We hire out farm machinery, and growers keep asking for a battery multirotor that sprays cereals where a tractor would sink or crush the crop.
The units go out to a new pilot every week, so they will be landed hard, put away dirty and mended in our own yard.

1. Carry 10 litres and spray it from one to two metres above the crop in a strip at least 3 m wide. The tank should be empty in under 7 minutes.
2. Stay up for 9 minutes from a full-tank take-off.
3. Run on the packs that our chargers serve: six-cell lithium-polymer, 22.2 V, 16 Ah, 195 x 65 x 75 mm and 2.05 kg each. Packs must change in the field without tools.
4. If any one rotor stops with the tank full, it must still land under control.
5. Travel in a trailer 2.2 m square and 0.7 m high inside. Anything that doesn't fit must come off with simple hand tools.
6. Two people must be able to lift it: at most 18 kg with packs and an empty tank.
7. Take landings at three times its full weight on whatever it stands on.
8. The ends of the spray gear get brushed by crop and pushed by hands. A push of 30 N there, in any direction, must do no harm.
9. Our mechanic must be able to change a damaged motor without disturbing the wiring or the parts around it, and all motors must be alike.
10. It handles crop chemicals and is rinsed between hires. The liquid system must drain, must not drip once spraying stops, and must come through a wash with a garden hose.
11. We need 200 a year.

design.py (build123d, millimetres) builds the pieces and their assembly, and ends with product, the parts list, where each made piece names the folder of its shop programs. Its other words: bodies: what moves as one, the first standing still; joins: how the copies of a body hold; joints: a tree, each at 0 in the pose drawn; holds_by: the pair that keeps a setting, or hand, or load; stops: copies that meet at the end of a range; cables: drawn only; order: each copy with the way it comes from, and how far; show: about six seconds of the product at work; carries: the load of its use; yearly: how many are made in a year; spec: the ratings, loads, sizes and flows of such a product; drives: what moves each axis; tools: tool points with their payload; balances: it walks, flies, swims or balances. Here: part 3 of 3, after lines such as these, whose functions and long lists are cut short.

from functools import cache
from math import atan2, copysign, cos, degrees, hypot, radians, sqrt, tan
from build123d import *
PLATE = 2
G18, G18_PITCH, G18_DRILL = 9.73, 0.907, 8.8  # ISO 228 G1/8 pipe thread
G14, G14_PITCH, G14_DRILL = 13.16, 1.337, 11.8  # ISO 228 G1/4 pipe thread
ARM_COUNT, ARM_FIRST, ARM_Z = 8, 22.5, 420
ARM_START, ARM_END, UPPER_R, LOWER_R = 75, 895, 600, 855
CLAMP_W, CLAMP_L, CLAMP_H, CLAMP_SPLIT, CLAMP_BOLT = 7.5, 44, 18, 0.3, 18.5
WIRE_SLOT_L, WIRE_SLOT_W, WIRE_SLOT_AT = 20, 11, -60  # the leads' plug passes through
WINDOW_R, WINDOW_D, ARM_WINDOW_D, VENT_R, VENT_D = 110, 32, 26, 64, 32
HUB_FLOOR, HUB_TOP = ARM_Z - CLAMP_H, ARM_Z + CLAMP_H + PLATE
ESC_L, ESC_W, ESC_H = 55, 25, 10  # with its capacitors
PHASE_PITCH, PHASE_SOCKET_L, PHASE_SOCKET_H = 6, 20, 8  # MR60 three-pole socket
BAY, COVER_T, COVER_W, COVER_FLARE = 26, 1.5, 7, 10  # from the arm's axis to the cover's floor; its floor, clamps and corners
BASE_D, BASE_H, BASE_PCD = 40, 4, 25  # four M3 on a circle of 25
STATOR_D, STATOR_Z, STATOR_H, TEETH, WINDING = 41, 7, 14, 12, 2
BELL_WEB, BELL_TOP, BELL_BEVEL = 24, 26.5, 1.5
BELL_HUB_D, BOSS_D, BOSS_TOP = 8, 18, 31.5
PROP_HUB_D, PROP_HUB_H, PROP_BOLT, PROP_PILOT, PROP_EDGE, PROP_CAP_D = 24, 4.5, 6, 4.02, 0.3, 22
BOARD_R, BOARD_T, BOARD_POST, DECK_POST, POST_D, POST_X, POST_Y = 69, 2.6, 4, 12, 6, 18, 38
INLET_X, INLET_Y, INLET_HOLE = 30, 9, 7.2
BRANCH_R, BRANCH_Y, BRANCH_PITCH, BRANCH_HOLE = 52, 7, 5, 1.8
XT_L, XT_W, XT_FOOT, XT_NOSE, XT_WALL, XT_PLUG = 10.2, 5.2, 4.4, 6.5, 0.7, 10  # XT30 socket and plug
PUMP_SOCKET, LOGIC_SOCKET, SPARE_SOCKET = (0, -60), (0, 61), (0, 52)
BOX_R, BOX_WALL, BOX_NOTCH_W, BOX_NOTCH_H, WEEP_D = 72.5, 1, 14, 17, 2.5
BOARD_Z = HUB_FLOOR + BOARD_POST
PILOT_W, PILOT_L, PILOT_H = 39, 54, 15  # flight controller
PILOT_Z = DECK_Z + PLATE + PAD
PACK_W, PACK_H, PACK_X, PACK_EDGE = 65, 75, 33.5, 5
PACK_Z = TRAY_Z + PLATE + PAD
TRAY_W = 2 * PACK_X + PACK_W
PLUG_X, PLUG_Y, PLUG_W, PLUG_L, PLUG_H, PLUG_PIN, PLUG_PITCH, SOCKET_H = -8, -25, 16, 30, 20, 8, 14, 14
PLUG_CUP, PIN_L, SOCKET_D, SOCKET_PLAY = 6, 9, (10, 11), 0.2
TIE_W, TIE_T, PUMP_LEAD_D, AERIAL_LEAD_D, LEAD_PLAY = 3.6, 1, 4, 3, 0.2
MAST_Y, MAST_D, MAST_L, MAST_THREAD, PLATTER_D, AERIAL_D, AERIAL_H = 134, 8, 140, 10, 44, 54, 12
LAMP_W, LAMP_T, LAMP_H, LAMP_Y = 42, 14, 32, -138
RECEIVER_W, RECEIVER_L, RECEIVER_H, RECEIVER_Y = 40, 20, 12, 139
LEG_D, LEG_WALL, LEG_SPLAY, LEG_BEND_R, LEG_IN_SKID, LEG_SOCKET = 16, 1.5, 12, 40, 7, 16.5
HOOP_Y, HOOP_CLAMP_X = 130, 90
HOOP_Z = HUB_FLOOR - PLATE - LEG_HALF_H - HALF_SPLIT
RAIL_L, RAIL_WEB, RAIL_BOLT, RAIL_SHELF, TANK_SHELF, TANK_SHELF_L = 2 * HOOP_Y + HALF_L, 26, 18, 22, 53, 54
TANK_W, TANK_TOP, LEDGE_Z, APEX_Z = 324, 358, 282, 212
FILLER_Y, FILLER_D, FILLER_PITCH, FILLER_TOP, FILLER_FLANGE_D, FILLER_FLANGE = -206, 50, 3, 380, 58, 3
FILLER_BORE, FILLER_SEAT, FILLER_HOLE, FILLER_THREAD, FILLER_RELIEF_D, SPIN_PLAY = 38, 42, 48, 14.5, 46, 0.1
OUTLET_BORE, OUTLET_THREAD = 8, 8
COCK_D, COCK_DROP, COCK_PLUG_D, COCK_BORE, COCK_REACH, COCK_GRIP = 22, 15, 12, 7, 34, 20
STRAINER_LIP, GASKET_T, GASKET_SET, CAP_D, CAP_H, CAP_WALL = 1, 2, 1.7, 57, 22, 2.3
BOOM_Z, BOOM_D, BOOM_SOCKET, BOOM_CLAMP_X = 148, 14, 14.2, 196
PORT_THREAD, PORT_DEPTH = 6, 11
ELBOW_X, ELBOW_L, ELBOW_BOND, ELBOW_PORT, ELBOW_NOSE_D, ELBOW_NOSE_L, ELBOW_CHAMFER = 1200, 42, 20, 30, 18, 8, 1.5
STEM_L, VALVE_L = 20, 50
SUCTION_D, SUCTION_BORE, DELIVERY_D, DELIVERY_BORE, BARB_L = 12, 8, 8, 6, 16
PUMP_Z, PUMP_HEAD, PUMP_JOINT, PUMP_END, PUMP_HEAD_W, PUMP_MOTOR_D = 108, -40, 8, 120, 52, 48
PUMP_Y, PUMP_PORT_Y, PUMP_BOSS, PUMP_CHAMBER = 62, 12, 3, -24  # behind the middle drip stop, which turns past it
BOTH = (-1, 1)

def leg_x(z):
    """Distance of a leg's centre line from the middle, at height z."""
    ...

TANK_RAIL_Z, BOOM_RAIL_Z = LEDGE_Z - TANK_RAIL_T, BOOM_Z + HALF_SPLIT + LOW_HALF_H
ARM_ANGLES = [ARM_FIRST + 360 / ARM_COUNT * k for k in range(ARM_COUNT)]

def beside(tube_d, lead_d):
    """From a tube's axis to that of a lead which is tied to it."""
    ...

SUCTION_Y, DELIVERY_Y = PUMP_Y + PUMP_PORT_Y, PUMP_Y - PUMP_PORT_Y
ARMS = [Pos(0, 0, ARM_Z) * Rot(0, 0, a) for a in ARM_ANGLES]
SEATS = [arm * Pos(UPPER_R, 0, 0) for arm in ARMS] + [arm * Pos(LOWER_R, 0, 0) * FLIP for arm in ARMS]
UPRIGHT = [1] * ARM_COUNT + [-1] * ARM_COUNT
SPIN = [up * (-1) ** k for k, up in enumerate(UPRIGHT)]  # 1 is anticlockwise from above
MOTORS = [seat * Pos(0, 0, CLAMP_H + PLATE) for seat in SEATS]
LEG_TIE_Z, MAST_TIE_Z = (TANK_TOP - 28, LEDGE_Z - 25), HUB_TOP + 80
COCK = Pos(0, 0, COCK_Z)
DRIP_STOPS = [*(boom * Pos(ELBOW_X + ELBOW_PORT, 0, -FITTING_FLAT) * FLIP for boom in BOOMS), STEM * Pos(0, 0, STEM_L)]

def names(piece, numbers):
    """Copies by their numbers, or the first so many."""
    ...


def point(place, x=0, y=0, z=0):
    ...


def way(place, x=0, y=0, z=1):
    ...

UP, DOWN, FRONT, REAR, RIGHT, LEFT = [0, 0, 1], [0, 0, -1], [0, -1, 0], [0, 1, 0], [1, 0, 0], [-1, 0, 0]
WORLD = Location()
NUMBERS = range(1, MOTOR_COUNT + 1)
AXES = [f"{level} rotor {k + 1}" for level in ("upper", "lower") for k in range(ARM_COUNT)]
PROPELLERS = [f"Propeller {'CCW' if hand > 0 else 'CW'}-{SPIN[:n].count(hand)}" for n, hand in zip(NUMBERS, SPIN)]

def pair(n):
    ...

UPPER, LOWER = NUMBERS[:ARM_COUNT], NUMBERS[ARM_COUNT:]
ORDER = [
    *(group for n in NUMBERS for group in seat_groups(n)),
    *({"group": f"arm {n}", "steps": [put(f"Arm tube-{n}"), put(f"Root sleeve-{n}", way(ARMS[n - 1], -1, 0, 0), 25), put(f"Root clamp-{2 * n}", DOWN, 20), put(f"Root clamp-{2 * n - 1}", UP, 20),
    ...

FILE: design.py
# Through bolts have lock nuts, and stand two pitches or more out of them: 1.1 N m on the root clamps, 2 on the leg and rail clamps, 1.5 on the skids, 0.8 on the boom clamps.
# Screws in tapped holes go in with medium thread locker (0.5 N m on the covers), and pipe threads with sealant, which also sets each fan along the boom.
# The flush plugs go in without sealant, on their own sealing threads, because they are undone to drain the boom.
JOINS = [
    *([piece, f"Arm tube-{n}", "glue"] for n in UPPER for piece in (f"Root sleeve-{n}", *names("Root clamp", pair(n)))),  # epoxy
    *(join for n in NUMBERS for join in (
        [f"Grommet-{n}", f"Arm tube-{(n - 1) % ARM_COUNT + 1}", "snap"],
        [f"Speed controller-{n}", f"Controller cover-{n}", "glue"],  # thermal tape
        [f"Arm socket-{n}", "Power board-1", "solder"],
        [f"Arm plug-{n}", f"Arm socket-{n}", "press"])),  # sprung pins that pull out by hand
    # foam tape
    ["Pilot pad-1", "Pilot deck-1", "glue"], ["Flight controller-1", "Pilot pad-1", "glue"], ["Battery pad-1", "Battery tray-1", "glue"],
    ["Receiver-1", "Lower hub plate-1", "glue"], ["Status lamp-1", "Lower hub plate-1", "glue"], ["Satellite aerial-1", "Aerial platter-1", "glue"],
    *([pad, "Battery tray-1", "glue"] for pad in names("Lip pad", 4)),
    ["Window grommet-1", "Lower hub plate-1", "snap"], ["Window grommet-2", "Upper hub plate-1", "snap"],
    *([trim, "Upper hub plate-1", "glue"] for trim in names("Edge trim", 2)),
    *([tie, "Leg hoop-1", "tie"] for tie in names("Leg tie", 2)), ["Mast tie-1", "Aerial mast-1", "tie"],
    *([strap, held, "tie"] for strap in names("Battery strap", 2) for held in ("Battery tray-1", "Black battery-1", "Red battery-1")),  # hook and loop
    *([contact, pack, "press"] for n, pack in ((1, "Black battery-1"), (2, "Red battery-1")) for contact in names("Plug contact", pair(n))),  # sprung pins that pull out by hand
    *([f"Skid foot-{n}", f"Skid-{(n + 1) // 2}", "press"] for n in range(1, 5)),  # stretched on
    ["Tank outlet-1", "Tank-1", "weld"], ["Filler neck-1", "Tank-1", "weld"],  # spin welds
    *([strap, held, "tie"] for strap in names("Tank strap", 2) for held in ("Tank-1", *names("Tank rail", 2))),  # hook and loop
    *(join for n in (1, 2) for join in (  # the glue is epoxy, which also seals; the fittings' flats lie on one jig while it cures
        ["Centre tee-1", f"Boom middle-{n}", "glue"], [f"Boom coupler-{n}", f"Boom middle-{n}", "glue"], [f"Tip elbow-{n}", f"Boom wing-{n}", "glue"],
        [f"Brace saddle-{n}", f"Boom wing-{n}", "clamp"], [f"Delivery clip-{n}", "Delivery hose-1", "crimp"])),
    ["Suction hose-1", "Stopcock-1", "press"],  # in its collet, which lets go by hand
    ["Suction hose-1", "Pump body-1", "press"], ["Suction clip-1", "Suction hose-1", "crimp"],  # stretched over barbs
    ["Delivery hose-1", "Pump body-1", "press"], ["Delivery hose-1", "Hose barb-1", "press"],
]


def cable(d, colour, *stops):
    """Each stop is a place, a point in it and the cable's heading there."""
    return {"d": d, "finish": f"{colour} plastic", "through": [["frame", point(place, *at), way(place, *heading)] for place, at, heading in stops]}


def seat_cables(n):
    """Supply pair and signal lead through the arm to one speed controller, and its three phase leads."""
    k = (n - 1) % ARM_COUNT
    arm, seat, up, along = ARMS[k], SEATS[n - 1], UPRIGHT[n - 1], (1, 0, 0)
    plug, level = BOARD_Z + BOARD_T + XT_FOOT + XT_PLUG - ARM_Z, ESC_H / 2 - BAY - 0.6

    def to_controller(y):
        return [(seat, (WIRE_SLOT_AT - 16, y, -7), along), (seat, (WIRE_SLOT_AT + 18, y, level), along), (seat, (-ESC_L / 2, y, level), along)]

    supply = []
    for pole, colour in zip(BOTH, ("black", "red")):
        y = pole * BRANCH_PITCH / 2 - up * BRANCH_Y
        supply.append(cable(2.8, colour, (arm, (BRANCH_R, y, plug), (0, 0, 1)), (arm, (BRANCH_R + 9, 0.9 * y, plug + 9), along), (arm, (ARM_START + 8, 0.65 * y, 3), along),
                            *to_controller(up * pole * 2.3)))
    # An upper rotor shares its output with the next arm's lower one, which turns the same way.
    output = Rot(0, 0, ARM_ANGLES[k] + up * 180 / ARM_COUNT)
    x, y, _ = way(output, 1, 0, 0)
    socket, out = ((copysign(PILOT_W / 2 - 2, x), 17 * y), (x, 0, 0)) if abs(x) > 0.1 else ((0, copysign(PILOT_L / 2 - 2, y)), (0, y, 0))
    signal = cable(1.5, "white", (WORLD, (*socket, PILOT_Z + PILOT_H / 2), out), (arm, (BRANCH_R + 6, up, 12), along), (arm, (ARM_START + 8, up, 8), along), *to_controller(0))
    phases = [cable(2, "black", (seat, (j * PHASE_PITCH, ESC_W / 2, ESC_H / 2 - BAY), (0, 1, 0)), (seat, (j * 4, 33, -6), (0, 0, 1)), (seat, (j * 2.2, 33, 9), (0, 0, 1)),
                    (seat, (j * 2.2, 21, CLAMP_H + PLATE + 1.8), (0, -1, 0)), (seat, (j * 2.2, 13, CLAMP_H + PLATE + STATOR_Z - WINDING), (0, -1, 1))) for j in (-1, 0, 1)]
    return [*supply, signal, *phases]


def battery_lead(side, pole, colour):
    """From the power board, up beside the pack and over into its plug."""
    plug, top, rise = side * PACK_X + PLUG_X, PACK_Z + PACK_H + SOCKET_H + PLUG_H, side * (TRAY_W / 2 + 11)
    crest, y = max(abs(rise - plug) / 2, 20), PLUG_Y + pole * PLUG_PITCH / 2
    return cable(6.5, colour, (WORLD, (side * INLET_X, pole * INLET_Y, BOARD_Z + BOARD_T), UP), (WORLD, (side * 54, pole * 4, HUB_TOP - 10), (side * 6, 0, 1)),
                 (WORLD, (rise, pole * 4, PACK_Z + 3), UP), (WORLD, (rise + side * 3, y + 10, top - 6), UP),
                 (WORLD, ((rise + plug) / 2, y + 4, top + crest - 4), (-side, 0, 0)), (WORLD, (plug, y, top + 1), DOWN), (WORLD, (plug, y, top - PLUG_H + PLUG_CUP), DOWN))


def lead(d, colour, *stops):
    """A cable by points and headings in the product's frame."""
    return cable(d, colour, *((WORLD, at, heading) for at, heading in stops))


SOCKET_Y, SOCKET_Z, BOARD_TOP = PILOT_L / 2 - 2, PILOT_Z + PILOT_H / 2, BOARD_Z + BOARD_T
BESIDE_LEG, DOWN_THE_LEG = beside(LEG_D, PUMP_LEAD_D) - HOOP_Y, (-tan(radians(LEG_SPLAY)), 0, -1)
PUMP = "diaphragm pump 22.2 V 48 W, 2 L/min at 3 bar, bypass at 5 bar, with brushed motor"
MOTOR = "brushless outrunner motor 4114, 450 rpm/V, 55 milliohm, 22.2 V, 20 A continuous and 30 A peak, balanced to G2.5"
PROPELLER = "carbon propeller 15 x 5.5 inch, balanced, marked with its top and its turn"
PACK = "lithium-polymer battery 6S 22.2 V 16 Ah 15C, with protection board, thermistor and 200 A fuse"
PLUG = "shrouded and keyed two-pole anti-spark plug, 8 mm contacts, 150 A, 300 A peak"
STOPCOCK = "quarter-turn angle cock G1/4 with push-in collet for 12 mm hose, FKM seals"
BLACK, CREAM, BRIGHT, GREY = "black anodised", "#e9e2c8 paint", "aluminium", "#8d9094 paint"
PLATE_STOCK, BAR_STOCK = "aluminium 7075-T6", "aluminium 6061-T6"


def made(folder, material, finish, **more):
    return {"folder": folder, "material": material, "finish": finish, **more}


def bought(name, material, finish, grams, **more):
    return {"bought": name, "material": material, "finish": finish, "grams": grams, **more}


def thread(male, d, pitch, start, end):
    return {"male": male, "d": d, "pitch": pitch, "from": start, "to": end}


def tapped(radius, angles, low, high):
    """M3 holes on a circle."""
    return [thread(False, 3, 0.5, point(Rot(0, 0, a), radius, 0, low), point(Rot(0, 0, a), radius, 0, high)) for a in angles]


def pipe_socket(top):
    return thread(False, G18, G18_PITCH, [0, 0, top], [0, 0, top - PORT_THREAD - 1])


SPIGOT = thread(True, G18, G18_PITCH, [0, 0, 0], [0, 0, -PORT_THREAD])

product = {
    "name": "Sixteen-rotor crop sprayer, 10 L",
    "yearly": 200,
    "pieces": {
        "Lower hub plate": made("lower_hub_plate", PLATE_STOCK, BLACK),
        "Upper hub plate": made("upper_hub_plate", PLATE_STOCK, BLACK),
        "Arm tube": made("arm_tube", PLATE_STOCK, "dark grey anodised"),
        "Root sleeve": made("root_sleeve", BAR_STOCK, "dark red anodised"),
        "Root clamp": made("root_clamp", "aluminium A380", "#5c1a20 paint"),
        "Arm clamp": made("arm_clamp", "aluminium A380", GREY),
        "Motor plate": made("motor_plate", PLATE_STOCK, BLACK),
        "Controller cover": made("controller_cover", "aluminium A380", GREY),
        "Propeller cap": made("propeller_cap", PLATE_STOCK, BRIGHT),
        "Power board": made("power_board", "FR4", "green"),
        "Board box": made("board_box", "PA12", "black plastic"),
        "Hatch lid": made("hatch_lid", "PA12", "black plastic"),
        "Pilot deck": made("pilot_deck", PLATE_STOCK, BLACK),
        "Pilot pad": made("pilot_pad", "foam", "grey foam"),
        "Aerial mast": made("aerial_mast", BAR_STOCK, BRIGHT),
        "Aerial platter": made("aerial_platter", PLATE_STOCK, BLACK),
        "Battery tray": made("battery_tray", "aluminium 5052-H32", BLACK),
        "Battery pad": made("battery_pad", "foam", "black foam"),
        "Lip pad": made("lip_pad", "foam", "black foam"),
        "Leg clamp": made("leg_clamp", BAR_STOCK, BLACK),
        "Rail clamp": made("rail_clamp", BAR_STOCK, BRIGHT),
        "Leg hoop": made("leg_hoop", BAR_STOCK, CREAM),
        "Skid": made("skid", BAR_STOCK, CREAM),
        "Skid foot": made("skid_foot", "rubber EPDM", "#e4d6b8 rubber"),
        "Tank rail": made("tank_rail", "aluminium 5052-H32", CREAM),
        "Boom rail": made("boom_rail", "aluminium 5052-H32", CREAM),
        "Tank": made("tank", "HDPE", "#f1ebe4 plastic"),
        "Filler neck": made("filler_neck", "HDPE", "#f1ebe4 plastic", threads=[thread(True, FILLER_D, FILLER_PITCH, [0, 0, 0], [0, 0, -FILLER_THREAD])]),
        "Tank outlet": made("tank_outlet", "HDPE", "#c9cbc4 plastic"),
        "Cap gasket": made("cap_gasket", "rubber EPDM", "black rubber"),
        "Boom middle": made("boom_middle", BAR_STOCK, BRIGHT),
        "Boom wing": made("boom_wing", BAR_STOCK, BRIGHT),
        "Boom clamp": made("boom_clamp", BAR_STOCK, BRIGHT),
        "Boom coupler": made("boom_coupler", BAR_STOCK, BLACK),
        "Tip elbow": made("tip_elbow", BAR_STOCK, BLACK),
        "Centre tee": made("centre_tee", BAR_STOCK, BRIGHT),
        "Brace saddle": made("brace_saddle", BAR_STOCK, BRIGHT),
        "Brace": made("brace", "aluminium 5052-H32", CREAM),
        "Brace lug": made("brace_lug", "aluminium 6063-T6", BRIGHT),
        "Pump plate": made("pump_plate", PLATE_STOCK, BLACK),
        "Motor base": bought(MOTOR, "aluminium", BLACK, 18, threads=tapped(BASE_PCD / 2, range(45, 360, 90), 0, BASE_H)),
        "Stator": bought(MOTOR, "copper", "copper", 78),
        "Motor bell": bought(MOTOR, "steel", "blackened steel", 53, threads=tapped(PROP_BOLT, (0, 180), BOSS_TOP, BELL_WEB)),
        "Propeller CCW": bought(PROPELLER + ", anticlockwise", "carbon laminate", "#26282a plastic", 22),
        "Propeller CW": bought(PROPELLER + ", clockwise", "carbon laminate", "#26282a plastic", 22),
        "Speed controller": bought("brushless speed controller 6S 40 A, sensorless, coated and sleeved", "FR4", "black plastic", 26),
        "Arm socket": bought("XT30 socket for boards, 15 A, 30 A peak", "PA6", "yellow plastic", 0.8),
        "Arm plug": bought("XT30 plug, 15 A, 30 A peak", "PA6", "yellow plastic", 0.8),
        "Flight controller": bought("flight controller 5 V 2 W with two supply inputs, sixteen outputs, gyroscopes, accelerometers, barometer, failsafe and voltage-compensated throttle limit", "ABS", "dark red plastic", 35),
        "Receiver": bought("radio receiver 2.4 GHz 5 V with failsafe", "ABS", "black plastic", 12),
        "Status lamp": bought("status LED module 5 V 1 W", "PC", "#d5dcd8 plastic", 16),

        "Satellite aerial": bought("GPS receiver and compass 5 V", "ABS", "#2b2b28 plastic", 30),
        "Black battery": bought(PACK, "lithium polymer", "#222326 plastic", 2050),
        "Red battery": bought(PACK + ", red wrap", "lithium polymer", "#701c20 plastic", 2050),
        "Battery plug": bought(PLUG, "PA6", "#f2a02c plastic", 10),
        "Plug contact": bought(PLUG, "brass", "brass", 8),
        "Battery strap": bought("hook-and-loop strap 20 x 600", "fabric", "#efb545 fabric", 12, flexible=True),
        "Tank strap": bought("hook-and-loop strap 20 x 600", "fabric", "#f1ebe4 fabric", 12, flexible=True),
        "Stopcock": bought(STOPCOCK, "PP", "#6d706c plastic", 17, threads=[thread(True, G14, G14_PITCH, [0, 0, COCK_DROP], [0, 0, COCK_DROP + OUTLET_THREAD])]),
        "Stopcock plug": bought(STOPCOCK, "PP", "#d5dcd8 plastic", 3),
        "Pump body": bought(PUMP, "PP", "#55524f plastic", 380),
        "Pump rotor": bought(PUMP, "steel", "steel", 220),
        "Suction hose": bought("hose 12 x 8, chemical-resistant TPU", "TPU", "#e8e6cf plastic", 19, flexible=True, tube=SUCTION_D),
        "Delivery hose": bought("hose 8 x 6, chemical-resistant TPU, 8 bar", "TPU", "#e8e6cf plastic", 12, flexible=True, tube=DELIVERY_D),
        "Suction clip": bought("ear hose clip 12", "stainless steel 304", "stainless steel", 1.5, flexible=True),
        "Delivery clip": bought("ear hose clip 8", "stainless steel 304", "stainless steel", 1, flexible=True),
        "Hose barb": bought("hose barb G1/8 x 6 with sealing thread", "PP", "grey plastic", 1.5, threads=[SPIGOT]),
        "Flush plug": bought("screw plug G1/8 with sealing thread", "PP", "black plastic", 1, threads=[SPIGOT]),
        "Nozzle": bought("flat-fan nozzle G1/8, 110 degrees, 0.6 L/min at 3 bar", "stainless steel 316", "stainless steel", 9, threads=[SPIGOT]),
        "Nozzle stem": bought("extension G1/8 x 20", "PP", "#2f3a36 plastic", 2, threads=[SPIGOT, pipe_socket(STEM_L)]),
        "Drip stop": bought("nozzle body G1/8 with screen and diaphragm check valve 0.7 bar", "PP", "#2f3a36 plastic", 24, threads=[SPIGOT, pipe_socket(VALVE_L)]),
        "Filler cap": bought("vented screw cap 50 x 3", "PP", "#3f6fd8 plastic", 13, threads=[thread(False, FILLER_D, FILLER_PITCH, [0, 0, CAP_WALL - CAP_H], [0, 0, 0])]),
        "Strainer": bought("filler basket strainer 37 x 62, 50 mesh", "PP", "#8a8055 plastic", 8),
        "Grommet": bought("oval cable grommet 20 x 11", "rubber EPDM", "black rubber", 0.4),
        "Deck spacer": bought("nylon spacer 6 x 3.2 x 12", "PA6", "white plastic", 0.3),
        "Tray spacer": bought("spacer 6 x 3.2 x 6", "aluminium", BRIGHT, 0.3),
        "Skid sleeve": bought("spacer 6 x 4.2 x 25", "stainless steel 304", "stainless steel", 2.8),
        "Window grommet": bought("open cable grommet for a 32 hole", "rubber EPDM", "black rubber", 1.2),
        "Edge trim": bought("rubber edge channel for 2 mm sheet, 40 long", "rubber EPDM", "black rubber", 0.5),
        "Leg tie": bought("cable tie 3.6 x 100", "PA6", "white plastic", 0.4, flexible=True),
        "Mast tie": bought("cable tie 3.6 x 100", "PA6", "black plastic", 0.3, flexible=True),
        "O-ring": {"bought": "ORING 14x2", "material": "rubber FKM"},
        **{piece: {"bought": size, "finish": "stainless steel"} for piece, size in {
            "Clamp bolt": "ISO4762 M3x45", "Lock nut M3": "ISO10511 M3", "Motor screw": "ISO7380 M3x6", "Plate screw": "ISO7380 M3x8", "Cover screw": "ISO7380 M3x35",
            "Propeller screw": "ISO4762 M3x12", "Deck bolt": "ISO4762 M3x30", "Tray screw": "ISO10642 M3x16", "Mast screw": "ISO7380 M4x10",
            "Saddle screw": "ISO7380 M4x20", "Wing lock screw": "ISO4026 M4x5", "Leg clamp bolt": "ISO4762 M4x40", "Skid bolt": "ISO7380 M4x35",
            "Rail bolt": "ISO4762 M4x35", "Boom clamp bolt": "ISO4762 M4x30", "Short bolt": "ISO7380 M4x16", "Lock nut M4": "ISO10511 M4"}.items()},
    },
    "bodies": {
        "frame": ["Lower hub plate-1"],
        **{axis: [f"Motor bell-{n}", f"Propeller cap-{n}", *names("Propeller screw", pair(n)), PROPELLERS[n - 1]] for n, axis in zip(NUMBERS, AXES)},
        "pump shaft": ["Pump rotor-1"],
        "stopcock": ["Stopcock plug-1"],
    },
    "joins": JOINS,
    "joints": [*({"name": axis, "type": "hinge", "on": "frame", "moves": axis, "at": point(motor, z=STATOR_Z), "axis": UP} for axis, motor in zip(AXES, MOTORS)),
               {"name": "pump shaft", "type": "hinge", "on": "frame", "moves": "pump shaft", "at": [PUMP_JOINT, PUMP_Y, PUMP_Z], "axis": RIGHT},
               {"name": "stopcock", "type": "hinge", "on": "frame", "moves": "stopcock", "at": point(COCK), "axis": FRONT, "range": [0, 90], "holds_by": ["Stopcock plug-1", "Stopcock-1"]}],
    "stops": [{"joint": "stopcock", "at": end, "between": ["Stopcock plug-1", "Stopcock-1"]} for end in (0, 90)],
    # Direct drive, 0.021 N m an ampere; no brake and no encoder. The rated 20 A heat a winding with 22 W.
    # With a full tank, 25.5 kg, a rotor hovers at 5,700 rpm with 16 N and 0.30 N m; a lower one, partly in the upper one's wake, takes 0.35.
    # At 7,500 rpm it gives 27 N for 0.52 N m and 25 A, 1.7 times the weight in all. That needs 16.7 V and 4.1 V for winding, leads and pack, and up to 210 A from each pack.
    # The speed controllers limit neither speed nor current. The flight controller is set to hold their duty times the packs' sensed voltage to 18.5 V in every
    #   flight mode, and their duty to 79% if that reading is lost. The reading is calibrated against a meter before the propellers go on.
    "drives": [*({"joint": axis, "by": [f"Stator-{n}", f"Motor bell-{n}"], "rated": 0.42, "peak": 0.6, "speed": 45000} for n, axis in zip(NUMBERS, AXES)),
               {"joint": "pump shaft", "by": ["Pump body-1", "Pump rotor-1"], "rated": 0.1, "peak": 0.2, "speed": 18000}],
    "tools": [{"on": "Tank-1", "at": [0, 0, LEDGE_Z + 20], "payload_kg": 10}],
    "balances": True,  # it flies
    # 22.2 V, 180 A in hover and 420 A at the peak: two protected packs in parallel, each through its fuse, its anti-spark plug and an 8 AWG pair to the power board.
    #   The two plugs together are the main disconnect. Each 40 A speed controller has a 40 A fuse and an XT30 socket on the board, and a 16 AWG pair inside its arm,
    #   11 A in hover and 28 A at the peak; three phase leads reach each stator.
    # 22.2 V for the pump, 2.2 A rated and 4.4 A at the peak, behind a 7 A fuse that feeds nothing else. A small processor on that branch reads the flight controller's
    #   pulse and pulses a 47 A transistor: it starts the pump softly, and stops it when the pulse is lost.
    # 5 V, 2 A, twice: two step-down converters, each with a 2 A fuse and a cable of its own to one of the flight controller's supply inputs. Either carries it alone,
    #   with receiver, satellite aerial and status lamp.
    # Signals: eight of the flight controller's outputs each throttle two rotors that turn the same way, and a ninth commands the pump; that command and the packs' voltage
    #   share the first 5 V cable. The flight controller lands before the packs run low, and the transmitter's stop switch cuts all sixteen drives and the pump.
    "cables": [
        *(wire for n in NUMBERS for wire in seat_cables(n)),
        *(battery_lead(side, pole, colour) for side in BOTH for pole, colour in zip(BOTH, ("#e8743c", "#efc545"))),
        lead(PUMP_LEAD_D, "white", ((*PUMP_SOCKET, BOARD_TOP), UP), ((0, -76, ARM_Z + 9), FRONT), ((0, -WINDOW_R, HUB_FLOOR), (0, -0.3, -1)), ((-25, -WINDOW_R, HOOP_Z - 3), LEFT),
             ((-110, -106, HOOP_Z - 3), LEFT),
             *(((-leg_x(z), BESIDE_LEG + bow, z), DOWN_THE_LEG) for z, bow in ((TANK_TOP - 15, 0), (LEG_TIE_Z[0], 0), (TANK_RAIL_Z + RAIL_BOLT, 12), (LEG_TIE_Z[1], 0), (LEDGE_Z - 35, 0))),
             ((-165, -95, BOOM_Z + 58), (3, 1, -2)), ((-110, -70, BOOM_Z + 23), RIGHT), ((-55, -50, BOOM_Z + 46), RIGHT), ((30, -45, BOOM_Z + 28), (4, 0, -1)),
             ((PUMP_END - 12, -32, PUMP_Z + 12), (3, 1, -2)), ((PUMP_END + 18, PUMP_Y - 24, PUMP_Z), REAR), ((PUMP_END, PUMP_Y, PUMP_Z), LEFT)),
        *(lead(3, "grey", ((*socket, BOARD_TOP), UP), ((x, socket[1] - 14, SOCKET_Z + rise), FRONT), ((x, SOCKET_Y, SOCKET_Z + rise), FRONT))
          for socket, x, rise in ((LOGIC_SOCKET, -4, 2), (SPARE_SOCKET, 4, -2))),
        lead(2, "grey", ((-4, RECEIVER_Y - RECEIVER_L / 2 + 2, HUB_FLOOR + RECEIVER_H / 2), FRONT), ((-4, BOX_R + 5, SOCKET_Z - 4), FRONT), ((-9, SOCKET_Y, SOCKET_Z - 2), FRONT)),
        lead(2, "grey", ((4, LAMP_Y + LAMP_T / 2, HUB_FLOOR + LAMP_H / 2), REAR), ((4, -BOX_R - 5, SOCKET_Z - 2), REAR), ((5, -SOCKET_Y, SOCKET_Z), REAR)),
        lead(AERIAL_LEAD_D, "black", ((0, MAST_Y - PLATTER_D / 2 - 2.5, HUB_TOP + MAST_L + PLATE), DOWN),
             *(((0, MAST_Y - beside(MAST_D, AERIAL_LEAD_D), z), DOWN) for z in (MAST_TIE_Z + TIE_W, HUB_TOP + 32)),
             ((3, WINDOW_R + 3, HUB_TOP), (0, -1, -2)), ((4, 90, ARM_Z + 8), FRONT), ((4, BOX_R, ARM_Z + 10), FRONT), ((9, SOCKET_Y, SOCKET_Z + 2), FRONT)),
    ],
    "order": ORDER,
    "show": [{"move": {axis: 360 * hand for axis, hand in zip(AXES, SPIN)}, "seconds": 1.5},
             {"move": {**{axis: 3240 * hand for axis, hand in zip(AXES, SPIN)}, "pump shaft": 1440}, "seconds": 4.5, "steady": True}],
    "carries": [{"on": ["Tank-1"], "newtons": 100}],
    "spec": {
        "size": [2 * (ELBOW_X + ELBOW_L), None, 594],
        "grams": 13600,
        "volts": 22.2, "watts": 4000, "run_hours": 0.15,
        "loads": [{"on": f"Motor plate-{n}", "newtons": 30, "way": UP, "at": point(MOTORS[n - 1])} for n in (1, ARM_COUNT + 1)] + [{"in": "Boom middle-1", "bar": 5}],
        "flows": [{"of": "water", "bar": 0, "in": [0, 0, APEX_Z + 10], "out": [PUMP_HEAD, SUCTION_Y, PUMP_Z], "open": {"stopcock": 0}, "shut": {"stopcock": 90}, "bore": 4},
                  *({"of": "water", "bar": 3, "in": [PUMP_HEAD, DELIVERY_Y, PUMP_Z], "out": [x, 0, z], "bore": 3}
                    for x, _, z in (point(at, z=VALVE_L) for at in DRIP_STOPS))],
    },
}
